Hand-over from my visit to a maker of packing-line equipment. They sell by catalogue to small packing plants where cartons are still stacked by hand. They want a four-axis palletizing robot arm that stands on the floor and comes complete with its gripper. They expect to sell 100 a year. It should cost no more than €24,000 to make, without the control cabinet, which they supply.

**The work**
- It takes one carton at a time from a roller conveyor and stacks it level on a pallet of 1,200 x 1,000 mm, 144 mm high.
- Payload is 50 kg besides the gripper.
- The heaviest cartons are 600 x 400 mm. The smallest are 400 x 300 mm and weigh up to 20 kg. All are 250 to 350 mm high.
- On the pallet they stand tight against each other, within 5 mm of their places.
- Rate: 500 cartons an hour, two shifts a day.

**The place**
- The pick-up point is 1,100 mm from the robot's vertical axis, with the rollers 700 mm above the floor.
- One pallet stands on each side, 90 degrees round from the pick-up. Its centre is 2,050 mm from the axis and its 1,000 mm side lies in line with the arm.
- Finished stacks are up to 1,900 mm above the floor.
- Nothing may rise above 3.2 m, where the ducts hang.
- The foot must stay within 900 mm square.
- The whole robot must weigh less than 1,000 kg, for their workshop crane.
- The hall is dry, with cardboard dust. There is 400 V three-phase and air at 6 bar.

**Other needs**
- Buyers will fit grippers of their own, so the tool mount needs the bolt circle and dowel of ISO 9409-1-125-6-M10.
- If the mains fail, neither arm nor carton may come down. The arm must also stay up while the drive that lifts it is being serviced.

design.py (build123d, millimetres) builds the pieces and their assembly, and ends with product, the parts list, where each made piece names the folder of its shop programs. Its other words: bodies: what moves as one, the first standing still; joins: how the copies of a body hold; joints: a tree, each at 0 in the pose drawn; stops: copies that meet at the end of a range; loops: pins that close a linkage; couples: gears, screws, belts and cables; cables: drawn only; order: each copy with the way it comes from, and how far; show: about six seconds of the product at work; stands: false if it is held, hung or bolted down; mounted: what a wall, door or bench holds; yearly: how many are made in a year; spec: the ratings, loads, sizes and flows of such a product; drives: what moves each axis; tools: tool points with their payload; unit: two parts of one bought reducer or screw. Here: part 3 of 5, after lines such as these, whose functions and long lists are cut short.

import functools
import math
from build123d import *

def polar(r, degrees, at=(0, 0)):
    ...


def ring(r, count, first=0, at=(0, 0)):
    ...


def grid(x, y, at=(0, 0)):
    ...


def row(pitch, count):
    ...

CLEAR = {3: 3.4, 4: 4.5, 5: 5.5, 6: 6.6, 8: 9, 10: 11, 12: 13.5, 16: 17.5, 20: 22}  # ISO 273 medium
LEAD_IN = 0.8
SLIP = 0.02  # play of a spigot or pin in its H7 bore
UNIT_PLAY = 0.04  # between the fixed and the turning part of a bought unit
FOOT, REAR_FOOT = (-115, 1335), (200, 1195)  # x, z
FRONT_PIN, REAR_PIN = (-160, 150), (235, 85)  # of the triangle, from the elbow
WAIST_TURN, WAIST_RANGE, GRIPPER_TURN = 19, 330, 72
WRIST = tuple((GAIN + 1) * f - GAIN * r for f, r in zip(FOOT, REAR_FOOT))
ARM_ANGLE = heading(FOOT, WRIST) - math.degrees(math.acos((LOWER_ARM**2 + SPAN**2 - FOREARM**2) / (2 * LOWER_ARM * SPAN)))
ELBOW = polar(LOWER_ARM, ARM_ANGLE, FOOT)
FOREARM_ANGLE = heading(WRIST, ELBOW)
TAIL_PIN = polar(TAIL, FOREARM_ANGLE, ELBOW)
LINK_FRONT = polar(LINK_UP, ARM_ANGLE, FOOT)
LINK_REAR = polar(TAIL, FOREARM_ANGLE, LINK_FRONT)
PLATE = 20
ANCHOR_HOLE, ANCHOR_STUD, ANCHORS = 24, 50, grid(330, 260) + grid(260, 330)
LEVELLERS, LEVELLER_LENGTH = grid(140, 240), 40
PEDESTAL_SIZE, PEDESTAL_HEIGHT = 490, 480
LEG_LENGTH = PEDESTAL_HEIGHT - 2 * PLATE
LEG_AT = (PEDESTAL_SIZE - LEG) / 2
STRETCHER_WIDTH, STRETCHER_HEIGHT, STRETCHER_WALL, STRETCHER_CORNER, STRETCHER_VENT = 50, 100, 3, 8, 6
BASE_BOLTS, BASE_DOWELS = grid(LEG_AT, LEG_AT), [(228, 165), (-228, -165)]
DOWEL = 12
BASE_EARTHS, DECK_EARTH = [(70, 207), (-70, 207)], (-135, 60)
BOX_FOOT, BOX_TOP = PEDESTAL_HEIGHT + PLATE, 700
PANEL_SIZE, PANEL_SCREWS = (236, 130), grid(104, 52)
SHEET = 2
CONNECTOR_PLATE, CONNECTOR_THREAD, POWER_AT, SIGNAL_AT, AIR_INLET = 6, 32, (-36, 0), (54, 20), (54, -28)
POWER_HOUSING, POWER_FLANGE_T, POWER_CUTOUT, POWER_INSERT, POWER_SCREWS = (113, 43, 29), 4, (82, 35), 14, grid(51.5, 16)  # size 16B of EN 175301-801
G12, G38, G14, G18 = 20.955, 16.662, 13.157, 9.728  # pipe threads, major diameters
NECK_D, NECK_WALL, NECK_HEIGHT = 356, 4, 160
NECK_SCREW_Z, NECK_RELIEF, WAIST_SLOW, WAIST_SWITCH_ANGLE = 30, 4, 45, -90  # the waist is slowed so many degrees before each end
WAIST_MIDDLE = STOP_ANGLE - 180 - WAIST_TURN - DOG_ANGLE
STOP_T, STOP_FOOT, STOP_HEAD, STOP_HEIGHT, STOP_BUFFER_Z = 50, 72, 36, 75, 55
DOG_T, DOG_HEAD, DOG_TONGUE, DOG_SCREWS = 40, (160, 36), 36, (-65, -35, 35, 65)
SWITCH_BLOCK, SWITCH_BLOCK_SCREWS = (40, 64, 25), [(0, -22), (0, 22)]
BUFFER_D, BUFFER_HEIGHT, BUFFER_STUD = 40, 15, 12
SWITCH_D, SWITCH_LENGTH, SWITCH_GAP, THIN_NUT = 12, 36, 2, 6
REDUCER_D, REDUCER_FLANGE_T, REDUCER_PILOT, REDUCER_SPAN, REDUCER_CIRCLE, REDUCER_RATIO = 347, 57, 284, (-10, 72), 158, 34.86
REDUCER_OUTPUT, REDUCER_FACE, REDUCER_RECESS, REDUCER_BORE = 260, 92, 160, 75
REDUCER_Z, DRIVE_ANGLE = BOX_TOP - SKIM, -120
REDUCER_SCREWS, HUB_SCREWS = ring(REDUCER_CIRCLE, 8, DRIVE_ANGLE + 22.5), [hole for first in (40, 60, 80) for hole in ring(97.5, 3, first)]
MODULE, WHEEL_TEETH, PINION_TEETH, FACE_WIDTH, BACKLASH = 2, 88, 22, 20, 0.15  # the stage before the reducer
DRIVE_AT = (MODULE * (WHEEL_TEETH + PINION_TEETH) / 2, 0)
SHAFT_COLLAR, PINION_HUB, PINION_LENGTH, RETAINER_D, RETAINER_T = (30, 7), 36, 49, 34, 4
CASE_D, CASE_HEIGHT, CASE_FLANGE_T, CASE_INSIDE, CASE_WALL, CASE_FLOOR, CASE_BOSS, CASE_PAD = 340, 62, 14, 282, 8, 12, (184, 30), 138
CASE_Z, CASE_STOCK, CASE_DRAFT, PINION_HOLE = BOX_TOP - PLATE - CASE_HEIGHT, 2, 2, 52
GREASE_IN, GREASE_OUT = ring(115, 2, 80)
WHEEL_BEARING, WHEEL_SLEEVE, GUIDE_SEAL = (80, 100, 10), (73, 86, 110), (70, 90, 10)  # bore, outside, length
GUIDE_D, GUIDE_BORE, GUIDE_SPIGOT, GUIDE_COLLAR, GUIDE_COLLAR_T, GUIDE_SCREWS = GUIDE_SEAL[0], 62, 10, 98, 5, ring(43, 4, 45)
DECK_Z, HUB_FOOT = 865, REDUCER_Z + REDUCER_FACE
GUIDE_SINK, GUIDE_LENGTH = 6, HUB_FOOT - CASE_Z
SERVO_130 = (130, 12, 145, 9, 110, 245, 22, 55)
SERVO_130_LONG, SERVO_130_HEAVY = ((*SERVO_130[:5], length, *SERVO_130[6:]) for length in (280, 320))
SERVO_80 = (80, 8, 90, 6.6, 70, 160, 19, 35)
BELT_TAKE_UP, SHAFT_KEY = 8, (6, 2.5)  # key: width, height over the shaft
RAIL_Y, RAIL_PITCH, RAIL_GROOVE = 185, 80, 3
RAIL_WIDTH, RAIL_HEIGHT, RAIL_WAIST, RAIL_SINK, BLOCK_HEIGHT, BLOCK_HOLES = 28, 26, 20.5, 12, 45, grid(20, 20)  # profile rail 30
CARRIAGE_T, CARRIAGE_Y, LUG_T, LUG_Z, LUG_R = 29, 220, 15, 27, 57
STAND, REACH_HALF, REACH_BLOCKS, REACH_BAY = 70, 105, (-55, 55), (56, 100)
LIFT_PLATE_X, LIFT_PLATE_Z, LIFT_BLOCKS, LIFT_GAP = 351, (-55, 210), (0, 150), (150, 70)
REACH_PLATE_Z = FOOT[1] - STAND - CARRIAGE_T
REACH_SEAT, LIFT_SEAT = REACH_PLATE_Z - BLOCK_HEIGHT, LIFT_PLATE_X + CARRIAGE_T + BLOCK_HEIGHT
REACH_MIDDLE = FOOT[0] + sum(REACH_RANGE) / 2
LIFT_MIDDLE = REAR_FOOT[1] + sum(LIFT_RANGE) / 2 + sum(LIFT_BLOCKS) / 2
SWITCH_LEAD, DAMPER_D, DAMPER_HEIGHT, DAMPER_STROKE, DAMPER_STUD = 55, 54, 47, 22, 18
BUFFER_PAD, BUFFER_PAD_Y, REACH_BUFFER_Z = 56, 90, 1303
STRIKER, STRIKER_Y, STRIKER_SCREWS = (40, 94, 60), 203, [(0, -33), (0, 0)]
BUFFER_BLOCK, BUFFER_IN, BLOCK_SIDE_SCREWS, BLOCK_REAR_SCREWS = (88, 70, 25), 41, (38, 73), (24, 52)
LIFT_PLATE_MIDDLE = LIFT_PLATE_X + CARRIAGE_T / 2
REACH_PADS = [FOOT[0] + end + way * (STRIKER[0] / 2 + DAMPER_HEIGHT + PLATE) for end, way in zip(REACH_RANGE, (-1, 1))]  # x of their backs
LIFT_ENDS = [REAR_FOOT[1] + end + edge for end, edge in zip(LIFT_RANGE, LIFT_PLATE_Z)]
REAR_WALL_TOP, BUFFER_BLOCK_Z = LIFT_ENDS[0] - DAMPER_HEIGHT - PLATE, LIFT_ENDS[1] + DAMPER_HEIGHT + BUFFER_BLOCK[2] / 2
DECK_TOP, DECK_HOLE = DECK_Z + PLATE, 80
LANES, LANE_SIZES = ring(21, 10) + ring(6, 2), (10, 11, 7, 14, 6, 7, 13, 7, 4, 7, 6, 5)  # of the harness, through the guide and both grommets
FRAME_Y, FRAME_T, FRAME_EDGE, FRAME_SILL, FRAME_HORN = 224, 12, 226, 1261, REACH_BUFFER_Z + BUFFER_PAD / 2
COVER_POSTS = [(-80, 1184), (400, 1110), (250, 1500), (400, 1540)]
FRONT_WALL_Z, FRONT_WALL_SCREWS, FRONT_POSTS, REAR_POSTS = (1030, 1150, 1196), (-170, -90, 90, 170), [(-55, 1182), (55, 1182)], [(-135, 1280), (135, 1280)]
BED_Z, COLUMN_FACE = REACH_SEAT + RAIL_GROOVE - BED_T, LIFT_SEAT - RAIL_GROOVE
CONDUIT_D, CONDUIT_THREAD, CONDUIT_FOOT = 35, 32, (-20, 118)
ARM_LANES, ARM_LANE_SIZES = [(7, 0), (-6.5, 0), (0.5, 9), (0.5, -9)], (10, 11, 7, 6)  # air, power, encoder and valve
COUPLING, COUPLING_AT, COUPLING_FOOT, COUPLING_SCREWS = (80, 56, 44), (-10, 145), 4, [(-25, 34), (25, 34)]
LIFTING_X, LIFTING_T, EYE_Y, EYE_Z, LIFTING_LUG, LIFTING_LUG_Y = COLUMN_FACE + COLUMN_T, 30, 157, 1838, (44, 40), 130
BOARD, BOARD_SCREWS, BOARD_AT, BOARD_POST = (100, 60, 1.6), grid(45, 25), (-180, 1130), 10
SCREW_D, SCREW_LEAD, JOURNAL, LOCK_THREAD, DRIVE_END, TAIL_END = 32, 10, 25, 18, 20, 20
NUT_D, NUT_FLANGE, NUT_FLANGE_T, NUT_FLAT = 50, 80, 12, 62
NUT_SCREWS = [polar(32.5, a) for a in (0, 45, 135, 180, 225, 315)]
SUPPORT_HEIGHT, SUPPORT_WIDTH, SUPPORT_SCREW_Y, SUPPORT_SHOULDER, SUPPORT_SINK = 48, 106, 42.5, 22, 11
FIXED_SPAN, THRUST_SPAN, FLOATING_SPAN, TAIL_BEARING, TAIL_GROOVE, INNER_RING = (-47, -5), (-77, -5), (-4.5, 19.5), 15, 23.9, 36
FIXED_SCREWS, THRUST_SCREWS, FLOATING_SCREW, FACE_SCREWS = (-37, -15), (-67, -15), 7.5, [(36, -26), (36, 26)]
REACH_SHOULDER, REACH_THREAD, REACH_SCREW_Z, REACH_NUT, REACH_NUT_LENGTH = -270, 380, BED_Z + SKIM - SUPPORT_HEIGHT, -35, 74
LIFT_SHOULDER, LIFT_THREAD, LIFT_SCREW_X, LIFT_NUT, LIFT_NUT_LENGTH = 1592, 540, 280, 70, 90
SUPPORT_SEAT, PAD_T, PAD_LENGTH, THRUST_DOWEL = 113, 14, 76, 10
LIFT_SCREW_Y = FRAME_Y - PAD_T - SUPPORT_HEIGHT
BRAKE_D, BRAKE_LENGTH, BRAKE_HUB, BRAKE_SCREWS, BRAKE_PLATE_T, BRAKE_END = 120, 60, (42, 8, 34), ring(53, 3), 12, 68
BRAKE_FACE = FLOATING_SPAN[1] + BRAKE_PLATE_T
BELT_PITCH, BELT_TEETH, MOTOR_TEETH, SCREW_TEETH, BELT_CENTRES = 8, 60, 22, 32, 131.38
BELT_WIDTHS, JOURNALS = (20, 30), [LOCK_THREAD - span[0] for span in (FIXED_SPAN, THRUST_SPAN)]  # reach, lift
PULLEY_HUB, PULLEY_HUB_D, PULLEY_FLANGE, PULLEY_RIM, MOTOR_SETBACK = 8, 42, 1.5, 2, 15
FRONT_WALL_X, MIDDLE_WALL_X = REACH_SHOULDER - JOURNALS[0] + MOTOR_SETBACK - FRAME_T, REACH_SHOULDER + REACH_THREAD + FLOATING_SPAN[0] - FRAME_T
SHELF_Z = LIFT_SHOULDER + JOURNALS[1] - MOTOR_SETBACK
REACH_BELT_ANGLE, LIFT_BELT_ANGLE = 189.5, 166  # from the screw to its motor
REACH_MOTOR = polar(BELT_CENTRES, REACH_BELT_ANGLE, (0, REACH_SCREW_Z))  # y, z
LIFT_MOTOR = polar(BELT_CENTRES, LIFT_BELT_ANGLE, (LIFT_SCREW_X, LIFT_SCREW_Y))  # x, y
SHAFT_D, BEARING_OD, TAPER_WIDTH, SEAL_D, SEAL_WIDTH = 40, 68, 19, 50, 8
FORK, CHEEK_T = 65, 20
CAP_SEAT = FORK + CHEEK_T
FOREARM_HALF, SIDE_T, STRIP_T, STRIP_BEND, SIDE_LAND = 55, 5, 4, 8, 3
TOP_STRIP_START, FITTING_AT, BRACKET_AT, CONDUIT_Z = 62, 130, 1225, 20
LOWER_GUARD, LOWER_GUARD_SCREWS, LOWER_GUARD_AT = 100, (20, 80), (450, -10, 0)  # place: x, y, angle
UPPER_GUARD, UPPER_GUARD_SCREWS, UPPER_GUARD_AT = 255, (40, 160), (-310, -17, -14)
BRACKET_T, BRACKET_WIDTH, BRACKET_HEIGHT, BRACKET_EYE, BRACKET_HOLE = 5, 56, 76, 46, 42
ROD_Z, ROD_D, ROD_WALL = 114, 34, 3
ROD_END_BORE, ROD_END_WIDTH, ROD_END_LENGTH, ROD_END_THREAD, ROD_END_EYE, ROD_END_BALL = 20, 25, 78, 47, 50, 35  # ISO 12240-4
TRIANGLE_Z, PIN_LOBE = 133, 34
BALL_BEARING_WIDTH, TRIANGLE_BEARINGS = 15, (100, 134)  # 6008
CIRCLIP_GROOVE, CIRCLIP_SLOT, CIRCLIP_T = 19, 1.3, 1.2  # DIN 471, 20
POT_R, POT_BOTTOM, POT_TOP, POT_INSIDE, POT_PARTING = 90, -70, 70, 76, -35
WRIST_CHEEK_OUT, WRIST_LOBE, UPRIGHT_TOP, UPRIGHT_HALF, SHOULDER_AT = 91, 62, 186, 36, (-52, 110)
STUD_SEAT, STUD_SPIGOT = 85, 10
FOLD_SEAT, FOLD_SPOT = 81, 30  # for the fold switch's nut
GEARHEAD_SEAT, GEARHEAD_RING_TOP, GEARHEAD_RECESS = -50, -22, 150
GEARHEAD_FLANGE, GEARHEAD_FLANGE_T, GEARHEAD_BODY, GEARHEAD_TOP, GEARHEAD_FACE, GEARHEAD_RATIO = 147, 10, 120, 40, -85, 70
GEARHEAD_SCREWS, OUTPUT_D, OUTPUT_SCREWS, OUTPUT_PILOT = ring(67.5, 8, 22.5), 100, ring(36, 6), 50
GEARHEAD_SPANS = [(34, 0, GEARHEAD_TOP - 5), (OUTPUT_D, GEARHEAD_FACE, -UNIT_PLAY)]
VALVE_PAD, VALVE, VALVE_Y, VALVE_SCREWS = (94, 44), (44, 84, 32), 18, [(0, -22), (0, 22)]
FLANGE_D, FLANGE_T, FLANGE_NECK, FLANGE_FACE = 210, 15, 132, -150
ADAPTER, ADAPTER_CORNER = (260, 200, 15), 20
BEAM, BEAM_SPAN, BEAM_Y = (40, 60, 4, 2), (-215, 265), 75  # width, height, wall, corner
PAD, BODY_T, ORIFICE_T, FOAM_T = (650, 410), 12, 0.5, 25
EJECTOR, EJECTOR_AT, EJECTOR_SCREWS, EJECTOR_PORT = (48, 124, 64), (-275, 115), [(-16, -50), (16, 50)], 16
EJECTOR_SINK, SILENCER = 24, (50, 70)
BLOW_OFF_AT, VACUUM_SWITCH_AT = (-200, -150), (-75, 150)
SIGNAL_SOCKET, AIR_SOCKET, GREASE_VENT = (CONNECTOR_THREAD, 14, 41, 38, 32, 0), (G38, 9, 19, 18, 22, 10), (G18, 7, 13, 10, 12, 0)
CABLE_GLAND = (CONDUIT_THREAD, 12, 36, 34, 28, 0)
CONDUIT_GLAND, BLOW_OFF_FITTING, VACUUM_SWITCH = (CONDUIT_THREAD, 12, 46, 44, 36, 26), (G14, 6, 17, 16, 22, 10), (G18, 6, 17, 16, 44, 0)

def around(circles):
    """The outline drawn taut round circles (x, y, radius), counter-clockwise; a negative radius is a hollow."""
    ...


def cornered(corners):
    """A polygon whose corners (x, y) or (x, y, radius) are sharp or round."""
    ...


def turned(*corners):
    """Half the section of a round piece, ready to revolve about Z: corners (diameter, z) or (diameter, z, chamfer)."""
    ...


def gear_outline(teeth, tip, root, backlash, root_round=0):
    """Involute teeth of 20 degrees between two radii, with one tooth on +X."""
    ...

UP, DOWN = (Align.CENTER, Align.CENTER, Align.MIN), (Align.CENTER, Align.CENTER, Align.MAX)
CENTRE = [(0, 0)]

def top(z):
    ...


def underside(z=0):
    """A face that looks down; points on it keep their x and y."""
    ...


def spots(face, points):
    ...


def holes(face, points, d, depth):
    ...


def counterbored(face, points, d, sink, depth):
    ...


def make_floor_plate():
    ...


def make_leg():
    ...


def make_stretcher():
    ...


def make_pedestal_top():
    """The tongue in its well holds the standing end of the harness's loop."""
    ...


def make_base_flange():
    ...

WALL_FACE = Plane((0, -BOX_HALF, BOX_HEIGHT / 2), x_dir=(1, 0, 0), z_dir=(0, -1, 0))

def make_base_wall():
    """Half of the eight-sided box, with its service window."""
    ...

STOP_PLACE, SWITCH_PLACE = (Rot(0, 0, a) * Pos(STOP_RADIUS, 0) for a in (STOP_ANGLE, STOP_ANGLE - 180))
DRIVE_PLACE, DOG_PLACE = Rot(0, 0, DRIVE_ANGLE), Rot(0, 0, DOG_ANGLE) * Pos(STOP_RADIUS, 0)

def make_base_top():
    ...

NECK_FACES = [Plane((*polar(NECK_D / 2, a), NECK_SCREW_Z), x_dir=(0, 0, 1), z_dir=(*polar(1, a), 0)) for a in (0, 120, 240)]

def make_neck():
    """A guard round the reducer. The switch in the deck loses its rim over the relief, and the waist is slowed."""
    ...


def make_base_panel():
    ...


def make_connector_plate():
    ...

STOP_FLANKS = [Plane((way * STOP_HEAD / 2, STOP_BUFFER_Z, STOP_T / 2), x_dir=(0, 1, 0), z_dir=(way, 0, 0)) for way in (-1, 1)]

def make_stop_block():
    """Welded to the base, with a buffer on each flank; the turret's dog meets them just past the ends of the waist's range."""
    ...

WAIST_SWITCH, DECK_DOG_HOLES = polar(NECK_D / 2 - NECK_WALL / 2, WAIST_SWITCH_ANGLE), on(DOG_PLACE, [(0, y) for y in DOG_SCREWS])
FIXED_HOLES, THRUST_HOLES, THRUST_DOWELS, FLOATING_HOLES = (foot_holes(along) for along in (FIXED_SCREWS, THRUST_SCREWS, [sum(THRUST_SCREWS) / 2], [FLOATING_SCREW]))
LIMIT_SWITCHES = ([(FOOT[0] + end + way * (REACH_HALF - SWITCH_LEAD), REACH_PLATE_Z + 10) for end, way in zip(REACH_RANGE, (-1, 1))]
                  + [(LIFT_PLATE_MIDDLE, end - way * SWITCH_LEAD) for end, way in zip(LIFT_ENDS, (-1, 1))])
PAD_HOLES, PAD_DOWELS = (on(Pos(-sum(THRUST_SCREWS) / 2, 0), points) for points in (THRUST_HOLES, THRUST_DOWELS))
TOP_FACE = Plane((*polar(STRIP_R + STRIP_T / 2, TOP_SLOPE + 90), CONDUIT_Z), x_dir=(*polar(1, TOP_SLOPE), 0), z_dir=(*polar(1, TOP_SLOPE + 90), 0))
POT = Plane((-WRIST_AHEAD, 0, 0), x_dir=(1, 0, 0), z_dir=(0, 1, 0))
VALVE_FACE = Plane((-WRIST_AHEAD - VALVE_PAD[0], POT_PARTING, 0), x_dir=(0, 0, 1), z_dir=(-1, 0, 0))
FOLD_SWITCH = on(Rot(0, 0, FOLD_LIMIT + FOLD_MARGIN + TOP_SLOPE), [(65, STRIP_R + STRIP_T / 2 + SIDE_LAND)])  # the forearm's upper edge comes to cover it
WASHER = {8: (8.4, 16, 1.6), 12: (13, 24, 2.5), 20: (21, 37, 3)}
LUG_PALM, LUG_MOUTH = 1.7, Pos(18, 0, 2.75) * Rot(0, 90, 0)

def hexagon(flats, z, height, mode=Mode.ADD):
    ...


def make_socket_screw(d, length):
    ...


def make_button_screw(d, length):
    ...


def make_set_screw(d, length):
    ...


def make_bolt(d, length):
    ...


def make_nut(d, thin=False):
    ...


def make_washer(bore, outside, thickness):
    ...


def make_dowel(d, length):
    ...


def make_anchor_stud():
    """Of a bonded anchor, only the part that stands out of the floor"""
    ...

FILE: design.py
def make_grease_nipple():
    """DIN 71412 A, M6."""
    with BuildPart() as nipple:
        with BuildSketch():
            RegularPolygon(3.5, 6, major_radius=False, rotation=30)
        extrude(amount=3)
        revolve(turned((0, -5.5), (6, -5.5, 0.6), (6, 3), (4.9, 4.4), (4.9, 5.8), (6.5, 6.8), (6.5, 7.9), (3.2, 10.5), (0, 10.5)), Axis.Z)
        holes(top(3), CENTRE, 2.5, 8.5)
        holes(top(10.5), CENTRE, 2, 0.5)
        with Locations((0, 0, 9.6)):
            Sphere(0.9)
    return nipple.part


@functools.cache
def make_earth_lug():
    """For an M6 screw at the origin; the wire leaves along +X."""
    with BuildPart() as lug_:
        with BuildSketch():
            add(around([(0, 0, 5), (11, 0, 2)]))
            Circle(3.2, mode=Mode.SUBTRACT)
        extrude(amount=LUG_PALM)
        with Locations(LUG_MOUTH):
            Cylinder(2.7, 10, align=DOWN)
            Cylinder(1.9, 8, align=DOWN, mode=Mode.SUBTRACT)
    return lug_.part


def make_conduit_grommet():
    """The sheet lies between z = 0 and its thickness."""
    rim, lip = BRACKET_HOLE + 8, 2.2
    with BuildPart() as grommet:
        revolve(turned((CONDUIT_D, -lip, 0.5), (rim, -lip, 1), (rim, 0), (BRACKET_HOLE, 0), (BRACKET_HOLE, BRACKET_T), (rim, BRACKET_T), (rim, BRACKET_T + lip, 1), (CONDUIT_D, BRACKET_T + lip, 0.5)), Axis.Z)
    return grommet.part


def make_harness_grommet(hand=1):
    """One at each end of the harness's loop grips every cable, and keeps the twist of the waist off the plugs."""
    with BuildPart() as grommet:
        revolve(turned((0, -PLATE), (DECK_HOLE + 0.8, -PLATE, 2), (DECK_HOLE + 0.8, 0), (DECK_HOLE + 12, 0), (DECK_HOLE + 12, 4, 1), (0, 4)), Axis.Z)
        for (x, y), d in zip(LANES, LANE_SIZES):
            holes(top(4), [(x, hand * y)], d, PLATE + 4)
    return grommet.part


def make_power_socket():
    """Its flange lies on z = 0; the insert reaches back through the plate."""
    length, width, height = POWER_HOUSING
    with BuildPart() as socket:
        with BuildSketch():
            RectangleRounded(length, width, 4)
        extrude(amount=POWER_FLANGE_T)
        with BuildSketch():
            RectangleRounded(length - 20, width, 4)
        extrude(amount=height)
        Box(POWER_CUTOUT[0] - 4, POWER_CUTOUT[1] - 2, POWER_INSERT, align=DOWN)
        with Locations((0, 0, height)):
            Box(*POWER_CUTOUT, 8, align=DOWN, mode=Mode.SUBTRACT)
        holes(top(POWER_FLANGE_T), POWER_SCREWS, CLEAR[4], POWER_FLANGE_T)
    return socket.part


def make_arm_coupling():
    """Housing and hood, mated: here the arm's three cables and its air tube are unplugged."""
    length, width, height = COUPLING
    with BuildPart() as coupling:
        Box(*COUPLING, align=UP)
        fillet(coupling.edges().filter_by(Axis.X).group_by(Axis.Z)[-1], 5)
        Box(length, width / 2 + 12, COUPLING_FOOT, align=(Align.CENTER, Align.MIN, Align.MIN))
        holes(top(COUPLING_FOOT), COUPLING_SCREWS, CLEAR[5], COUPLING_FOOT)
    return coupling.part


@functools.cache
def make_key(length, width, height):
    """DIN 6885 A."""
    with BuildPart() as key:
        with BuildSketch():
            SlotOverall(length, width)
        extrude(amount=height)
    return key.part


@functools.cache
def make_buffer():
    with BuildPart() as buffer:
        revolve(turned((0, -BUFFER_STUD), (8, -BUFFER_STUD), (8, 0), (BUFFER_D, 0), (BUFFER_D, BUFFER_HEIGHT, 2), (0, BUFFER_HEIGHT)), Axis.Z)
    return buffer.part


@functools.cache
def make_damper():
    """A hollow elastomer barrel, which folds outward as it is pressed."""
    neck, height = 0.7 * DAMPER_D, DAMPER_HEIGHT
    with BuildPart() as damper:
        with BuildSketch(Plane.XZ):
            with BuildLine():
                Polyline((neck / 2, height), (10, height), (10, 12), (0, 12), (0, -DAMPER_STUD), (6, -DAMPER_STUD), (6, 0), (neck / 2, 0))
                ThreePointArc((neck / 2, 0), (DAMPER_D / 2, height / 2), (neck / 2, height))
            make_face()
        revolve(axis=Axis.Z)
    return damper.part


@functools.cache
def make_proximity_switch():
    """Its sensing face lies on z = 0, and its lead leaves from the far end."""
    with BuildPart() as switch:
        revolve(turned((0, 0), (SWITCH_D, 0, 0.5), (SWITCH_D, SWITCH_LENGTH - 4), (8, SWITCH_LENGTH - 4), (7, SWITCH_LENGTH), (0, SWITCH_LENGTH)), Axis.Z)
    return switch.part


@functools.cache
def make_fitting(thread, thread_length, flats, d, height, bore):
    """A gland, socket or push-in fitting: its thread points to -z, its hexagon seats on z = 0."""
    with BuildPart() as fitting:
        revolve(turned((bore, -thread_length), (thread, -thread_length, 0.5), (thread, 0), (d, 0), (d, height, 1), (bore, height)), Axis.Z)
        hexagon(flats, 0, height / 4)
        if bore:
            holes(top(height), CENTRE, bore, height)
    return fitting.part


def make_cable_gland():
    """Under the reach carriage it grips the wrist's cables, so that they bend in their loop and not in the conduit."""
    with BuildPart() as gland:
        add(make_fitting(*CABLE_GLAND))
        for (x, y), d in zip(ARM_LANES, ARM_LANE_SIZES):
            holes(top(CABLE_GLAND[4]), [(x, -y)], d, CABLE_GLAND[4] + CABLE_GLAND[1])
    return gland.part


ELBOW_MOUTH = Pos(0, 0, 16) * Rot(0, 45, 0) * Pos(0, 0, 44)


def make_conduit_elbow():
    """Leans 45 degrees toward +X on its swivel."""
    thread, thread_length, flats, d, height, bore = CONDUIT_GLAND
    with BuildPart() as elbow:
        add(make_fitting(thread, thread_length, flats, d - 4, 16, bore))
        with Locations((0, 0, 16)):
            Sphere(d / 2 - 3, arc_size1=-45)
        with Locations(ELBOW_MOUTH):
            Cylinder(d / 2, 34, align=DOWN)
            Cylinder(d / 2 - 4, 44, align=DOWN)
            Cylinder(bore / 2, 44, align=DOWN, mode=Mode.SUBTRACT)
        holes(top(24), CENTRE, bore, 40)
    return elbow.part


def key_seat(x, z):
    """Where a key lies in a shaft along Z."""
    return Pos(x, 0, z) * Rot(0, 90, 0)


def running(d, low, high, play=0):
    """The turning part of a bought unit, with the collar that its bearings hold."""
    middle = (low + high) / 2
    return turned((0, low - play), (d + 2 * play, low - play), (d + 2 * play, middle - 4 - play), (d + 8 + 2 * play, middle - 4 - play), (d + 8 + 2 * play, middle + 4 + play),
                  (d + 2 * play, middle + 4 + play), (d + 2 * play, high + play), (0, high + play))


def keyed_bore(d, low, high):
    width, proud = SHAFT_KEY
    holes(top(high), CENTRE, d, high - low)
    with Locations((0, 0, low)):
        Box(d / 2 + proud + 0.3, width, high - low, align=(Align.MIN, Align.CENTER, Align.MIN), mode=Mode.SUBTRACT)


def servo_sockets(servo):
    """The mouths of the power and the encoder socket, which stand on the +X side."""
    size, length = servo[0], servo[5]
    return [Pos(size / 2 + size / 8, 0, -share * length) * Rot(0, 90, 0) for share in (0.62, 0.9)]


@functools.cache
def make_servo_case(servo):
    """Flange on z = 0; then stator, brake and encoder cap."""
    size, flange, circle, hole, pilot, length, shaft_d, _ = servo
    with BuildPart() as case:
        with BuildSketch():
            RectangleRounded(size, size, size / 12)
        extrude(amount=-flange)
        with BuildSketch():
            Rectangle(size, size)
            with Locations(*grid(size / 2, size / 2)):
                RectangleRounded(0.42 * size, 0.42 * size, hole, mode=Mode.SUBTRACT)
        extrude(amount=-0.8 * length)
        revolve(turned((0, -length), (0.8 * size, -length, 4), (0.8 * size, 0), (pilot, 0), (pilot, 4, 0.5), (0, 4)), Axis.Z)
        with Locations(*servo_sockets(servo)):
            Cylinder(size / 10, size / 3, align=DOWN)
        holes(top(0), ring(circle / 2, 4, 45), hole, flange)
        revolve(running(shaft_d, -0.7 * length, 4, UNIT_PLAY), Axis.Z, mode=Mode.SUBTRACT)
    return case.part


@functools.cache
def make_servo_rotor(servo):
    *_, length, shaft_d, shaft_length = servo
    width, proud = SHAFT_KEY
    with BuildPart() as rotor:
        revolve(running(shaft_d, -0.7 * length, 4), Axis.Z)
        revolve(turned((0, 0), (shaft_d, 0), (shaft_d, shaft_length, 0.5), (0, shaft_length)), Axis.Z)
        with Locations(key_seat(shaft_d / 2 + proud - width, 0.6 * shaft_length)):
            add(make_key(0.7 * shaft_length, width, width))
    return rotor.part


def make_waist_rotor():
    """Its shaft has a collar for the pinion, and a tapped end."""
    with BuildPart() as rotor:
        add(make_servo_rotor(SERVO_130_HEAVY))
        with Locations((0, 0, SHAFT_COLLAR[1])):
            Cylinder(SHAFT_COLLAR[0] / 2, 2.5, align=DOWN)
        holes(top(SERVO_130[7]), CENTRE, 8, 19)
    return rotor.part


def make_reducer_case():
    """Its flange seats on z = 0."""
    low, high = REDUCER_SPAN
    with BuildPart() as case:
        revolve(turned((0, low), (REDUCER_PILOT, low, 1), (REDUCER_PILOT, 0), (REDUCER_D, 0, 0.5), (REDUCER_D, REDUCER_FLANGE_T, 1), (REDUCER_PILOT, REDUCER_FLANGE_T), (REDUCER_PILOT, high, 1), (0, high)), Axis.Z)
        revolve(running(REDUCER_OUTPUT, low, REDUCER_FACE, UNIT_PLAY), Axis.Z, mode=Mode.SUBTRACT)
        holes(top(REDUCER_FLANGE_T), REDUCER_SCREWS, CLEAR[16], REDUCER_FLANGE_T)
    return case.part


WHEEL_FOOT = CASE_Z + CASE_BOSS[1] - REDUCER_Z
WHEEL_SPAN = (WHEEL_SLEEVE[1], WHEEL_FOOT, WHEEL_FOOT + WHEEL_SLEEVE[2])


def make_reducer_input():
    """The hollow centre gear; its lower journal runs in the gear case."""
    pitch, teeth_top = MODULE * WHEEL_TEETH / 2, CASE_Z + SHAFT_COLLAR[1] + PINION_LENGTH - REDUCER_Z
    with BuildPart() as wheel:
        revolve(running(*WHEEL_SPAN), Axis.Z)
        revolve(turned((0, WHEEL_FOOT), (WHEEL_BEARING[0], WHEEL_FOOT), (WHEEL_BEARING[0], WHEEL_FOOT - WHEEL_BEARING[2], 0.5), (0, WHEEL_FOOT - WHEEL_BEARING[2])), Axis.Z)
        extrude(top(teeth_top - FACE_WIDTH) * gear_outline(WHEEL_TEETH, pitch + MODULE, pitch - 1.25 * MODULE, 0), FACE_WIDTH)
        holes(top(WHEEL_SPAN[2]), CENTRE, WHEEL_SLEEVE[0], WHEEL_SLEEVE[2] + WHEEL_BEARING[2])
    return wheel.part


def make_reducer_output():
    face, floor = top(REDUCER_FACE), top(REDUCER_FACE - GUIDE_SINK)
    with BuildPart() as output:
        revolve(running(REDUCER_OUTPUT, REDUCER_SPAN[0], REDUCER_FACE), Axis.Z)
        revolve(running(*WHEEL_SPAN, UNIT_PLAY), Axis.Z, mode=Mode.SUBTRACT)
        holes(face, CENTRE, REDUCER_BORE, REDUCER_FACE)
        holes(face, CENTRE, REDUCER_RECESS, GUIDE_SINK)
        holes(face, HUB_SCREWS, 16, 30)
        holes(floor, GUIDE_SCREWS, 4, 10)
    return output.part


GEARHEAD_UNDERSIDE = GEARHEAD_SEAT - GEARHEAD_FLANGE_T
WRIST_MOTOR_SCREWS = ring(SERVO_80[2] / 2, 4, 45)


def make_gearhead_case():
    """Heights are those of the wrist, from its pivot."""
    nose = GEARHEAD_FACE + 6
    with BuildPart() as case:
        revolve(turned((0, nose), (GEARHEAD_BODY - 4, nose, 1), (GEARHEAD_BODY - 4, GEARHEAD_UNDERSIDE), (GEARHEAD_FLANGE, GEARHEAD_UNDERSIDE), (GEARHEAD_FLANGE, GEARHEAD_SEAT),
                       (GEARHEAD_BODY, GEARHEAD_SEAT), (GEARHEAD_BODY, GEARHEAD_RING_TOP), (GEARHEAD_BODY - 6, GEARHEAD_RING_TOP + 3), (GEARHEAD_BODY - 6, GEARHEAD_TOP, 1), (0, GEARHEAD_TOP)), Axis.Z)
        holes(top(GEARHEAD_SEAT), GEARHEAD_SCREWS, CLEAR[6], GEARHEAD_FLANGE_T)
        holes(top(GEARHEAD_TOP), WRIST_MOTOR_SCREWS, 6, 15)
        holes(top(GEARHEAD_TOP), CENTRE, SERVO_80[4], 5)
        for span in GEARHEAD_SPANS:
            revolve(running(*span, UNIT_PLAY), Axis.Z, mode=Mode.SUBTRACT)
    return case.part


def make_gearhead_input():
    d, low, high = GEARHEAD_SPANS[0]
    with BuildPart() as coupling:
        revolve(running(d, low, high), Axis.Z)
        keyed_bore(SERVO_80[6], low + 4, high)
    return coupling.part


def make_gearhead_output():
    with BuildPart() as output:
        revolve(running(*GEARHEAD_SPANS[1]), Axis.Z)
        holes(underside(GEARHEAD_FACE), CENTRE, OUTPUT_PILOT, 6)
        holes(underside(GEARHEAD_FACE), OUTPUT_SCREWS, 8, 18)
    return output.part


def rail_section(play=0):
    w, n, h = RAIL_WIDTH / 2 + play, RAIL_WAIST / 2 + play, RAIL_HEIGHT
    half = [(w, 0), (w, 0.45 * h), (n, 0.58 * h), (n, 0.68 * h), (w, 0.8 * h), (w, 0.95 * h + play), (w - 0.05 * h, h + play)]
    return Plane.YZ * cornered(half + [(-y, z) for y, z in half[::-1]])


@functools.cache
def make_rail(length, count):
    with BuildPart() as rail:
        extrude(rail_section(), length / 2, both=True)
        holes(top(RAIL_HEIGHT), [(x, 0) for x in row(RAIL_PITCH, count)], CLEAR[8], RAIL_HEIGHT)
        holes(top(RAIL_HEIGHT), [(x, 0) for x in row(RAIL_PITCH, count)], 14, RAIL_SINK)
    return rail.part


@functools.cache
def make_runner_block():
    with BuildPart() as block:
        with Locations((0, 0, 6)):
            Box(70, 60, BLOCK_HEIGHT - 6, align=UP)
            Box(97.4, 58, BLOCK_HEIGHT - 8, align=UP)
        extrude(rail_section(0.05), 50, both=True, mode=Mode.SUBTRACT)
        holes(top(BLOCK_HEIGHT), BLOCK_HOLES, 8, 10)
    return block.part


SCREW_KEY, KEY_INSET = (25, SHAFT_KEY[0], SHAFT_KEY[0]), 1.5  # the key lies under the pulley's set screw

DRIVE_LENGTHS = [PULLEY_HUB + PULLEY_RIM + width for width in BELT_WIDTHS]
*PULLEY_KEYS, BRAKE_KEY = [key_seat(DRIVE_END / 2 + SHAFT_KEY[1] - SHAFT_KEY[0], z)
                           for z in [-journal - KEY_INSET - SCREW_KEY[0] / 2 for journal in JOURNALS] + [LIFT_THREAD + BRAKE_FACE + sum(BRAKE_HUB[1:]) / 2]]


def make_ball_screw(k, thread, braked=False):
    """The shoulder for the fixed support lies on z = 0, the thread above it."""
    groove, journal, end = thread + TAIL_BEARING, -JOURNALS[k], -JOURNALS[k] - DRIVE_LENGTHS[k]
    with BuildPart() as screw:
        revolve(turned((0, end), (DRIVE_END, end, 0.5), (DRIVE_END, journal), (JOURNAL, journal, 0.5), (JOURNAL, 0), (SCREW_D, 0, 1), (SCREW_D, thread, 1), (JOURNAL, thread),
                       (JOURNAL, groove), (TAIL_GROOVE, groove), (TAIL_GROOVE, groove + CIRCLIP_SLOT), (JOURNAL, groove + CIRCLIP_SLOT), (JOURNAL, thread + TAIL_END, 0.5), (0, thread + TAIL_END)), Axis.Z)
        if braked:
            revolve(turned((0, thread), (DRIVE_END, thread), (DRIVE_END, thread + BRAKE_END, 0.5), (0, thread + BRAKE_END)), Axis.Z)
        with Locations(PULLEY_KEYS[k], *[BRAKE_KEY] * braked):
            add(make_key(*SCREW_KEY), mode=Mode.SUBTRACT)
    return screw.part


@functools.cache
def make_ball_nut(length):
    """DIN 69051; the flange seats with its face on z = 0."""
    with BuildPart() as nut:
        revolve(turned((SCREW_D + 0.1, -NUT_FLANGE_T), (NUT_FLANGE, -NUT_FLANGE_T), (NUT_FLANGE, 0), (NUT_D, 0), (NUT_D, length - NUT_FLANGE_T, LEAD_IN), (SCREW_D + 0.1, length - NUT_FLANGE_T)), Axis.Z)
        Box(NUT_FLANGE + 2, NUT_FLAT, 2 * length, mode=Mode.INTERSECT)
        holes(top(0), NUT_SCREWS, CLEAR[8], NUT_FLANGE_T)
    return nut.part


SUPPORT_FACE = Plane((-SUPPORT_SHOULDER, 0, 0), x_dir=(0, 0, 1), z_dir=(-1, 0, 0))


def support(span, screws):
    """Its foot lies toward +X."""
    half = [(SUPPORT_HEIGHT, SUPPORT_WIDTH / 2), (-SUPPORT_SHOULDER, SUPPORT_WIDTH / 2), (-SUPPORT_SHOULDER, 32), (-32, 28)]
    with BuildPart() as block:
        extrude(top(span[0]) * cornered(half + [(x, -y) for x, y in half[::-1]]), span[1] - span[0])
        counterbored(SUPPORT_FACE, screws, 10, SUPPORT_SINK, SUPPORT_SHOULDER + SUPPORT_HEIGHT)
        holes(top(span[1]), CENTRE, INNER_RING + 2 * UNIT_PLAY, span[1] - span[0])
    return block.part


def support_ring(low, high):
    with BuildPart() as ring_:
        revolve(running(INNER_RING, low, high), Axis.Z)
        holes(top(high), CENTRE, JOURNAL, high - low)
    return ring_.part


def make_fixed_support(span, screws, dowels=()):
    with BuildPart() as block:
        add(support(span, screws))
        revolve(running(INNER_RING, span[0], 0, UNIT_PLAY), Axis.Z, mode=Mode.SUBTRACT)
        if dowels:
            holes(SUPPORT_FACE.offset(12 - SUPPORT_SHOULDER - SUPPORT_HEIGHT), dowels, THRUST_DOWEL + SLIP, 12)
    return block.part


@functools.cache
def make_floating_support():
    with BuildPart() as block:
        add(support(FLOATING_SPAN, FLOATING_HOLES))
        holes(top(FLOATING_SPAN[1]), FACE_SCREWS, CLEAR[8], FLOATING_SPAN[1] - FLOATING_SPAN[0])
        revolve(running(INNER_RING, 0, TAIL_BEARING, UNIT_PLAY), Axis.Z, mode=Mode.SUBTRACT)
    return block.part


def make_fixed_bearing(span):
    return support_ring(span[0], 0)


def make_brake_body():
    """Its flange lies on z = 0; springs close it, and the coil opens it."""
    with BuildPart() as body:
        revolve(turned((BRAKE_HUB[0] + 2 * UNIT_PLAY, 0), (BRAKE_D, 0, 0.5), (BRAKE_D, BRAKE_LENGTH, 1), (BRAKE_HUB[0] + 2 * UNIT_PLAY, BRAKE_LENGTH)), Axis.Z)
        revolve(running(*BRAKE_HUB, UNIT_PLAY), Axis.Z, mode=Mode.SUBTRACT)
        holes(top(BRAKE_LENGTH), BRAKE_SCREWS, CLEAR[6], BRAKE_LENGTH)
    return body.part


def make_brake_hub():
    with BuildPart() as hub:
        revolve(running(*BRAKE_HUB), Axis.Z)
        keyed_bore(DRIVE_END, *BRAKE_HUB[1:])
    return hub.part


@functools.cache
def make_floating_bearing():
    return support_ring(0, TAIL_BEARING)


@functools.cache
def make_lock_nut():
    """Its nose, on z = 0, bears on the inner rings."""
    with BuildPart() as nut:
        Cylinder(INNER_RING / 2 - 0.5, 2, align=DOWN)
        hexagon(36, -16, 14)
        holes(top(0), CENTRE, JOURNAL, 16)
    return nut.part


BELT_LAND, BELT_BACK, BELT_TOOTH = 0.69, 1.55, [(2.9, 0), (2.37, 1.56), (1.77, 2.61), (0.96, 3.17)]  # HTD 8M, land and back from the pitch line, the tooth's depths from the land


def pitch_radius(teeth):
    return teeth * BELT_PITCH / (2 * math.pi)


@functools.cache
def make_pulley(teeth, bore, width):
    """The hub's end lies on z = 0, its keyway and set screw toward +X."""
    tip, length = pitch_radius(teeth) - BELT_LAND - 0.05, PULLEY_HUB + width + 2 * PULLEY_RIM
    groove = [(along + 0.15, tip - depth - 0.15 * bool(depth)) for along, depth in BELT_TOOTH]
    with BuildPart() as pulley:
        Cylinder(PULLEY_HUB_D / 2, PULLEY_HUB, align=UP)
        with Locations((0, 0, PULLEY_HUB), (0, 0, length - PULLEY_FLANGE)):
            Cylinder(tip + 3.5, PULLEY_FLANGE, align=UP)
        with BuildSketch(top(PULLEY_HUB)):
            Polygon(*[polar(r, 360 * k / teeth + math.degrees(s / pitch_radius(teeth))) for k in range(teeth) for s, r in [(-s, r) for s, r in groove] + groove[::-1]], align=None)
        extrude(amount=length - PULLEY_HUB)
        keyed_bore(bore, 0, length)
        holes(Plane.YZ.offset(PULLEY_HUB_D / 2), [(0, PULLEY_HUB / 2)], 5, PULLEY_HUB_D / 2)
    return pulley.part


BELT_LEAN = math.degrees(math.asin((pitch_radius(SCREW_TEETH) - pitch_radius(MOTOR_TEETH)) / BELT_CENTRES))
BELT_RUN = BELT_CENTRES * math.cos(math.radians(BELT_LEAN))
BELT_WRAP = pitch_radius(MOTOR_TEETH) * math.radians(180 - 2 * BELT_LEAN)


def on_belt(s, out):
    """The point so far clockwise along the belt from the far side of the screw's pulley, and so far outside the pitch line."""
    big, small, half = pitch_radius(SCREW_TEETH), pitch_radius(MOTOR_TEETH), BELT_TEETH * BELT_PITCH / 2
    if s < 0 or s > half:
        x, y = on_belt(-s if s < 0 else 2 * half - s, out)
        return x, -y
    wrap = half - BELT_RUN - BELT_WRAP / 2
    if s < wrap:
        return polar(big + out, 180 - math.degrees(s / big))
    if s < wrap + BELT_RUN:
        return polar(s - wrap, -BELT_LEAN, polar(big + out, 90 - BELT_LEAN))
    return polar(small + out, math.degrees((half - s) / small), (BELT_CENTRES, 0))


@functools.cache
def make_belt(width):
    """Round the screw's pulley at the origin and the motor's on +X, with a tooth on the far side of each."""
    tooth = [(-s, depth) for s, depth in BELT_TOOTH] + BELT_TOOTH[::-1]
    with BuildPart() as belt:
        with BuildSketch():
            add(around([(0, 0, pitch_radius(SCREW_TEETH) + BELT_BACK), (BELT_CENTRES, 0, pitch_radius(MOTOR_TEETH) + BELT_BACK)]))
            add(cornered([on_belt(k * BELT_PITCH + s, -BELT_LAND - depth) for k in range(BELT_TEETH) for s, depth in tooth]), mode=Mode.SUBTRACT)
        extrude(amount=width / 2, both=True)
    return belt.part


CUP_RACE = [(56.5, 0), (63.6, 14.5)]  # 32008: the cup's back lies on z = 0, the cone's on z = 19


@functools.cache
def make_bearing_cup():
    with BuildPart() as cup:
        revolve(turned(CUP_RACE[0], (BEARING_OD, 0, 0.6), (BEARING_OD, CUP_RACE[1][1]), CUP_RACE[1]), Axis.Z)
    return cup.part


@functools.cache
def make_bearing_cone():
    """With its rollers and cage."""
    (small, _), (large, z) = CUP_RACE
    with BuildPart() as cone:
        revolve(turned((SHAFT_D, 0), (48, 0), (48, z / 5), (small + (large - small) / 5 - 0.05, z / 5), (large - 0.05, z), (large - 1, z + 2), (54, z + 2), (54, TAPER_WIDTH), (SHAFT_D, TAPER_WIDTH, 0.6)), Axis.Z)
    return cone.part


@functools.cache
def make_shaft_seal(d, outside, width):
    """The lip faces the bearing, toward -z."""
    with BuildPart() as seal:
        revolve(turned((d + 3, width), (outside, width, 0.5), (outside, 0, 0.5), (outside - 4, 0), (outside - 4, width - 2), (d + 6, width - 2), (d + 6, 1), (d + 3, 0.5), (d, 2)), Axis.Z)
    return seal.part


def inner_ring(bore, outside):
    return bore + round((outside - bore) / 3.2)


@functools.cache
def make_ball_bearing_inner(bore, outside, width):
    with BuildPart() as ring_:
        revolve(running(inner_ring(bore, outside), 0, width), Axis.Z)
        holes(top(width), CENTRE, bore, width)
    return ring_.part


@functools.cache
def make_ball_bearing_outer(bore, outside, width):
    """With its balls and both seals."""
    land = outside + bore - inner_ring(bore, outside) - 1
    with BuildPart() as ring_:
        revolve(turned((0, 0.5), (land, 0.5), (land, 0), (outside, 0, 0.5), (outside, width, 0.5), (land, width), (land, width - 0.5), (0, width - 0.5)), Axis.Z)
        revolve(running(inner_ring(bore, outside), 0, width, UNIT_PLAY), Axis.Z, mode=Mode.SUBTRACT)
    return ring_.part


@functools.cache
def make_rod_end():
    """ISO 12240-4, size 20: the bore lies along Y, the stud points to -z."""
    with BuildPart() as body:
        Cylinder(ROD_END_EYE / 2, 18, rotation=(90, 0, 0))
        chamfer(body.edges().filter_by(GeomType.CIRCLE), 2)
        revolve(turned((0, -21), (23, -21), (ROD_END_BORE, ROD_END_THREAD - ROD_END_LENGTH), (ROD_END_BORE, -ROD_END_LENGTH, 1), (0, -ROD_END_LENGTH)), Axis.Z)
        Sphere(ROD_END_BALL / 2 + 0.03, mode=Mode.SUBTRACT)
    return body.part


@functools.cache
def make_rod_end_ball():
    with BuildPart() as ball:
        Sphere(ROD_END_BALL / 2)
        Box(ROD_END_EYE, ROD_END_WIDTH, ROD_END_EYE, mode=Mode.INTERSECT)
        Cylinder(ROD_END_BORE / 2, ROD_END_WIDTH, rotation=(90, 0, 0), mode=Mode.SUBTRACT)
    return ball.part


VALVE_PORTS = [Pos(side * (VALVE[0] / 2 + 14), VALVE[1] / 2 - 10, VALVE[2] / 2) * Rot(0, side * 90, 0) for side in (-1, 1)]  # suction, blow-off
VALVE_INLET, VALVE_PLUG = (Pos(x, VALVE[1] / 2 + rise, VALVE[2] / 2) * Rot(-90, 0, 0) for x, rise in ((-12, 14), (10, 44)))


def make_valve():
    """Two 3/2 valves in one block: suction and blow-off. The coils stand on top."""
    with BuildPart() as valve:
        Box(*VALVE, align=UP)
        fillet(valve.edges().filter_by(Axis.Y), 3)
        with Locations(*VALVE_PORTS, VALVE_INLET):
            Cylinder(8, 14, align=DOWN)
        with Locations(VALVE_PLUG):
            Box(22, 26, 44, align=DOWN)
        counterbored(top(VALVE[2]), VALVE_SCREWS, 5, 5, VALVE[2])
    return valve.part


EJECTOR_INLET = Pos(0, EJECTOR[1] / 2 + 16, EJECTOR[2] / 2) * Rot(-90, 0, 0)
SILENCER_SEAT = Pos(0, -EJECTOR[1] / 2, EJECTOR[2] / 2) * Rot(90, 0, 0)


def make_ejector():
    """Its suction port opens downward, into the gripper's channels."""
    with BuildPart() as ejector:
        Box(*EJECTOR, align=UP)
        fillet(ejector.edges().filter_by(Axis.Y), 3)
        with Locations(EJECTOR_INLET):
            Cylinder(9, 16, align=DOWN)
            Cylinder(5, EJECTOR[1] + 16, align=DOWN, mode=Mode.SUBTRACT)
        with Locations(SILENCER_SEAT):
            Cylinder(G12 / 2, 14, align=DOWN, mode=Mode.SUBTRACT)
        holes(underside(), CENTRE, EJECTOR_PORT, EJECTOR[2] / 2)
        counterbored(top(EJECTOR[2]), EJECTOR_SCREWS, 5, EJECTOR_SINK, EJECTOR[2])
    return ejector.part


def make_silencer():
    with BuildPart() as silencer:
        revolve(turned((12, -12), (G12, -12, 1), (G12, 0), (SILENCER[0], 0, 2), (SILENCER[0], SILENCER[1], 3), (12, SILENCER[1])), Axis.Z)
    return silencer.part


@functools.cache
def make_beam_plug():
    width, height, wall, corner = BEAM
    with BuildPart() as plug:
        with BuildSketch():
            RectangleRounded(width, height, corner)
        extrude(amount=3)
        Box(width - 2 * wall + 0.08, height - 2 * wall + 0.08, 12, align=DOWN)  # over its ribs
    return plug.part


# ======== Where the pieces stand ========


def link(pin, angle=0):
    """The frame of a piece of the arm: its origin on a pin (x, z), its X at that angle, its Z toward the robot's left."""
    return Pos(pin[0], 0, pin[1]) * Rot(90, 0, 0) * Rot(0, 0, angle)


def frame(origin, x, z):
    return Plane(origin, x_dir=x, z_dir=z).location


def at(place, face, points):
    return [place * spot for spot in spots(face, points)]


def across(x):
    return Plane.YZ.offset(x).location


def lifted(places, z):
    return [place * Pos(0, 0, z) for place in places]


def moved(pin, by):
    return (pin[0] + by[0], pin[1] + by[1])


FLIP, X, Y, Z = Rot(180, 0, 0), Vector(1, 0, 0), Vector(0, 1, 0), Vector(0, 0, 1)
WORLD, BASE, SIDE = Location(), Rot(0, 0, -WAIST_TURN), link((0, 0))
QUARTERS = [BASE * Rot(0, 0, 90 * k) for k in range(4)]
WALLS = [BASE * Rot(0, 0, a) * Pos(0, 0, BOX_FOOT) for a in (0, 180)]
PANEL, CONNECTOR_PANEL = (wall * WALL_FACE.location for wall in WALLS)
STOP, HOME = (BASE * Pos(0, 0, BOX_TOP) * place for place in (STOP_PLACE, SWITCH_PLACE))
STOP_BLOCK, DOG = (place * across(-t / 2) for place, t in ((STOP, STOP_T), (Pos(0, 0, DECK_Z) * DOG_PLACE, DOG_T)))
POWER_SOCKET, SIGNAL_PORT, AIR_PORT = at(CONNECTOR_PANEL, top(CONNECTOR_PLATE), [POWER_AT, SIGNAL_AT, AIR_INLET])
REDUCER, CASE = BASE * Pos(0, 0, REDUCER_Z), BASE * DRIVE_PLACE * Pos(0, 0, CASE_Z)
WAIST_MOTOR, PINION = (CASE * Pos(*DRIVE_AT) * Rot(0, 0, a) for a in (90, 180 / PINION_TEETH))  # the pinion in mesh with the centre gear
NIPPLE, VENT = at(CASE, underside(), [GREASE_IN, GREASE_OUT])
GUIDE, NECK = Pos(0, 0, HUB_FOOT - GUIDE_SINK), Pos(0, 0, BOX_TOP) * Rot(0, 0, WAIST_SWITCH_ANGLE + WAIST_MIDDLE + 180)
EARTHS = [BASE * Pos(*point, BOX_FOOT) * Rot(0, 0, a) for point, a in zip(BASE_EARTHS, (-90, -60))] + [Pos(*DECK_EARTH, DECK_TOP) * Rot(0, 0, -90)]
ARM_COUPLING = Pos(*COUPLING_AT, DECK_TOP)

LEFT_FRAME, RIGHT_FRAME = SIDE * Pos(0, 0, FRAME_Y), SIDE * Pos(0, 0, -FRAME_Y - FRAME_T)
REACH_RAILS = [frame((REACH_MIDDLE, way * RAIL_Y, REACH_SEAT), way * X, Z) for way in (-1, 1)]
LIFT_RAILS = [frame((LIFT_SEAT, way * RAIL_Y, LIFT_MIDDLE), way * Z, -X) for way in (-1, 1)]
BED, COLUMN, FRONT_WALL = Pos(REACH_MIDDLE, 0, BED_Z), frame((LIFTING_X, 0, LIFT_MIDDLE), Z, -X), across(FRONT_WALL_X)
FRAME_FACES = [top(FRAME_Y + FRAME_T), underside(-FRAME_Y - FRAME_T)]  # outside: left, right
LIFTING_LUGS = [Pos(FRONT_WALL_X - LIFTING_LUG[0] / 2, way * LIFTING_LUG_Y, FRONT_WALL_Z[2] - LIFTING_T) for way in (-1, 1)]
HORNS = [across(LIFTING_X), frame((LIFTING_X + LIFTING_T, 0, 0), -Y, -X)]
REACH_PLATE, LIFT_PLATE = Pos(FOOT[0], 0, REACH_PLATE_Z), Pos(0, 0, REAR_FOOT[1]) * across(LIFT_PLATE_X)
RUNNERS = [frame((FOOT[0] + x, y, REACH_SEAT), X, Z) for y in (-RAIL_Y, RAIL_Y) for x in REACH_BLOCKS] + [frame((LIFT_SEAT, y, REAR_FOOT[1] + z), Z, -X) for y in (-RAIL_Y, RAIL_Y) for z in LIFT_BLOCKS]
REACH_SCREW, LIFT_SCREW = frame((REACH_SHOULDER, 0, REACH_SCREW_Z), Z, X), frame((LIFT_SCREW_X, LIFT_SCREW_Y, LIFT_SHOULDER), Y, -Z)
TAILS = [REACH_SCREW * Pos(0, 0, REACH_THREAD) * Rot(0, 0, 180), LIFT_SCREW * Pos(0, 0, LIFT_THREAD)]
BRAKE = TAILS[1] * Pos(0, 0, BRAKE_FACE)
NUTS = [frame((FOOT[0] + REACH_NUT, 0, REACH_SCREW_Z), Z, X), frame((LIFT_SCREW_X, LIFT_SCREW_Y, REAR_FOOT[1] + LIFT_NUT), X, -Z)]
PADS = [frame((LIFT_SCREW_X, FRAME_Y, LIFT_SHOULDER - z), Z, -Y) for z in (sum(THRUST_SCREWS) / 2, LIFT_THREAD + FLOATING_SCREW + PAD_HOLES[0][0])]
MOTORS = [frame((FRONT_WALL_X + FRAME_T, *REACH_MOTOR), -Z, -X), frame((*LIFT_MOTOR, SHELF_Z), -X, Z)]
# A pulley's X runs from its screw to its motor; keys, belts and rotors are drawn in line with it
SCREW_PULLEYS = [frame((REACH_SHOULDER - JOURNALS[0], 0, REACH_SCREW_Z), (0, *polar(1, REACH_BELT_ANGLE)), -X), frame((LIFT_SCREW_X, LIFT_SCREW_Y, LIFT_SHOULDER + JOURNALS[1]), (*polar(1, LIFT_BELT_ANGLE), 0), Z)]
MOTOR_PULLEYS = [pulley_ * Pos(BELT_CENTRES, 0) for pulley_ in SCREW_PULLEYS]
BELTS = [pulley_ * Pos(0, 0, PULLEY_HUB + PULLEY_RIM + width / 2) for pulley_, width in zip(SCREW_PULLEYS, BELT_WIDTHS)]
SPINDLES, ROTORS = [pulley_ * Pos(0, 0, -journal) * FLIP for pulley_, journal in zip(SCREW_PULLEYS, JOURNALS)], lifted(MOTOR_PULLEYS, -MOTOR_SETBACK)
STRIKERS = [REACH_PLATE * Rot(0, 0, a) * Pos(0, STRIKER_Y, CARRIAGE_T) for a in (180, 0)]
BUFFER_PADS = ([frame((x, side * (FRAME_Y + FRAME_T / 2), REACH_BUFFER_Z), Z, way * X) for x, way in zip(REACH_PADS, (1, -1)) for side in (-1, 1)]
               + [Pos(LIFT_PLATE_MIDDLE, side * BUFFER_PAD_Y, REAR_WALL_TOP) for side in (-1, 1)])
BUFFER_BLOCKS = [frame((COLUMN_FACE, side * FRAME_Y, BUFFER_BLOCK_Z), -X, side * Z) for side in (-1, 1)]
DAMPERS = lifted(BUFFER_PADS, PLATE) + [Pos(LIFT_PLATE_MIDDLE, side * (FRAME_Y - BUFFER_IN), LIFT_ENDS[1] + DAMPER_HEIGHT) * FLIP for side in (-1, 1)]
# Waist home, the carriages' four, the waist's slow-down and the fold switch
SWITCHES = ([HOME * Pos(0, 0, SWITCH_BLOCK[2] + THIN_NUT + SWITCH_GAP) * FLIP] + at(SIDE, top(CARRIAGE_Y + SWITCH_GAP), LIMIT_SWITCHES)
            + [Pos(*WAIST_SWITCH, BOX_TOP + NECK_HEIGHT + SWITCH_GAP)] + at(link(WRIST), underside(-FOREARM_HALF - SWITCH_GAP), FOLD_SWITCH))
SWITCH_NUTS = at(HOME, top(SWITCH_BLOCK[2]), CENTRE) + at(LEFT_FRAME, top(FRAME_T), LIMIT_SWITCHES) + [Pos(*WAIST_SWITCH, DECK_TOP)] + at(link(WRIST), underside(-FOLD_SEAT), FOLD_SWITCH)
SWITCH_BOARD = LEFT_FRAME * Pos(*BOARD_AT, FRAME_T + BOARD_POST)

LOWER, REAR, FORE, CROSS = link(FOOT, ARM_ANGLE), link(REAR_FOOT, ARM_ANGLE), link(WRIST, FOREARM_ANGLE), link(LINK_FRONT, FOREARM_ANGLE)
LOWER_TOP, REAR_TOP, TRIANGLE, HAND = link(ELBOW, ARM_ANGLE), link(TAIL_PIN, ARM_ANGLE), link(ELBOW), link(WRIST)
PIVOTS = [link(LINK_FRONT, ARM_ANGLE), LOWER, link(LINK_REAR, ARM_ANGLE), REAR, REAR_TOP, HAND, LOWER_TOP]
BOTH_ENDS = [pivot * turn for pivot in PIVOTS for turn in (FLIP, WORLD)]  # right, then left
CAPS = lifted(BOTH_ENDS[:-1], CAP_SEAT)
TRIANGLE_CAP = TRIANGLE * Pos(0, 0, TRIANGLE_BEARINGS[1] + BALL_BEARING_WIDTH)
GUARDS = [arm * Pos(x, y, -half) * Rot(0, 0, angle) * frame((0, 0, 0), -Y, X) for arm, (x, y, angle), half in ((LOWER, LOWER_GUARD_AT, FORK), (LOWER_TOP, UPPER_GUARD_AT, CAP_SEAT))]
FORE_TOP = FORE * TOP_FACE.location
BRACKET = FORE_TOP * across(BRACKET_AT)
CONDUIT_START, CONDUIT_END = REACH_PLATE * Pos(*CONDUIT_FOOT, CARRIAGE_T), FORE_TOP * Pos(FITTING_AT, 0)

ROD_PINS = [link(moved(pin, by)) for pin, by in ((FOOT, REAR_PIN), (ELBOW, REAR_PIN), (ELBOW, FRONT_PIN), (WRIST, FRONT_PIN))]
PIN_FLANGES, STUD = lifted(ROD_PINS[:3], TRIANGLE_Z + PLATE), ROD_PINS[3] * Pos(0, 0, STUD_SEAT) * Rot(0, 0, 180)
# Each rod end's z runs along its rod
EYES = [pin * Rot(0, 0, angle) * frame((0, 0, ROD_Z), Y, X) for pin, angle in zip(ROD_PINS, (ARM_ANGLE, ARM_ANGLE + 180, FOREARM_ANGLE + 180, FOREARM_ANGLE))]

AXIS_4 = HAND * POT.location
GRIP = AXIS_4 * Pos(0, 0, FLANGE_FACE) * Rot(0, 0, GRIPPER_TURN)
WRIST_ROTOR = AXIS_4 * Pos(0, 0, GEARHEAD_TOP) * FLIP
WRIST_MOTOR = WRIST_ROTOR * Rot(0, 0, 180)  # its sockets look away from the forearm
WRIST_GUARD = HAND * frame((FRONT_PIN[0], UPRIGHT_TOP, 0), Z, -X)
VALVE_SEAT = HAND * VALVE_FACE.location * Pos(0, VALVE_Y - POT_PARTING)
BEAMS = [GRIP * Pos(0, y, -ADAPTER[2] - BEAM[1] / 2) for y in (-BEAM_Y, BEAM_Y)]
PAD_BODY = GRIP * Pos(0, 0, -ADAPTER[2] - BEAM[1] - BODY_T)
EJECTOR_SEAT, BLOW_OFF, VACUUM_PORT = at(PAD_BODY, top(BODY_T), [EJECTOR_AT, BLOW_OFF_AT, VACUUM_SWITCH_AT])
PANEL_FEET = [frame((FRONT_WALL_X, y, z), Y, -X) for y, z in FRONT_POSTS] + [frame((LIFTING_X, y, z), Y, X) for y, z in REAR_POSTS]


def on_frames(points):
    """On the outside of the left frame, then of the right one."""
    return [place for face in FRAME_FACES for place in at(SIDE, face, points)]


COVER_FEET = on_frames(COVER_POSTS)


def pair(place, inside, thickness):
    """Two equal plates, so far to each side of a link's middle."""
    return lifted([place], inside) + lifted([place], -inside - thickness)


if __name__ == "__main__":
    assembly = Compound(children=[
        BASE * make_floor_plate(),  # Floor plate
        *[place * Pos(LEG_AT, LEG_AT, PLATE) * make_leg() for place in QUARTERS],  # Leg
        *[place * Pos(0, LEG_AT, PLATE + LEG_LENGTH - STRETCHER_HEIGHT / 2) * make_stretcher() for place in QUARTERS],  # Stretcher
        BASE * Pos(0, 0, PLATE + LEG_LENGTH) * make_pedestal_top(),  # Pedestal top
        *[place * make_anchor_stud() for place in at(BASE, top(ANCHOR_STUD), ANCHORS)],  # Anchor
        *[place * make_washer(*WASHER[20]) for place in at(BASE, top(PLATE), ANCHORS)],  # Anchor washer
        *[place * make_nut(20) for place in at(BASE, top(PLATE + WASHER[20][2]), ANCHORS)],  # Anchor nut
        *[place * make_bolt(16, LEVELLER_LENGTH) for place in at(BASE, top(LEVELLER_LENGTH), LEVELLERS)],  # Levelling bolt
        *[place * make_nut(16, True) for place in at(BASE, top(PLATE), LEVELLERS)],  # Levelling nut
        *[place * make_dowel(DOWEL, 36) for place in at(BASE, top(BOX_FOOT - 36), BASE_DOWELS)],  # Base dowel
        BASE * Pos(0, 0, PEDESTAL_HEIGHT) * make_base_flange(),  # Base flange
        *[place * make_base_wall() for place in WALLS],  # Base wall
        BASE * Pos(0, 0, BOX_TOP - PLATE) * make_base_top(),  # Base top
        NECK * make_neck(),  # Neck
        *[NECK * face.offset(REDUCER_D / 2 + 5 - NECK_D / 2).location * make_set_screw(5, 5) for face in NECK_FACES],  # Neck screw
        *[place * make_washer(*WASHER[20]) for place in at(BASE, top(BOX_FOOT), BASE_BOLTS)],  # Base washer
        *[place * make_bolt(20, 45) for place in at(BASE, top(BOX_FOOT + WASHER[20][2]), BASE_BOLTS)],  # Base bolt
        PANEL * make_base_panel(),  # Base panel
        *[place * make_button_screw(6, 10) for place in at(PANEL, top(SHEET), PANEL_SCREWS)],  # Base panel screw
        CONNECTOR_PANEL * make_connector_plate(),  # Connector plate
        *[place * make_button_screw(6, 16) for place in at(CONNECTOR_PANEL, top(CONNECTOR_PLATE), PANEL_SCREWS)],  # Connector plate screw
        POWER_SOCKET * make_power_socket(),  # Power socket
        *[place * make_socket_screw(4, 10) for place in at(POWER_SOCKET, top(POWER_FLANGE_T), POWER_SCREWS)],  # Socket screw
        SIGNAL_PORT * make_fitting(*SIGNAL_SOCKET),  # Signal socket
        AIR_PORT * make_fitting(*AIR_SOCKET),  # Air inlet
        STOP_BLOCK * make_stop_block(),  # Stop block
        *[STOP_BLOCK * flank.location * make_buffer() for flank in STOP_FLANKS],  # Waist buffer
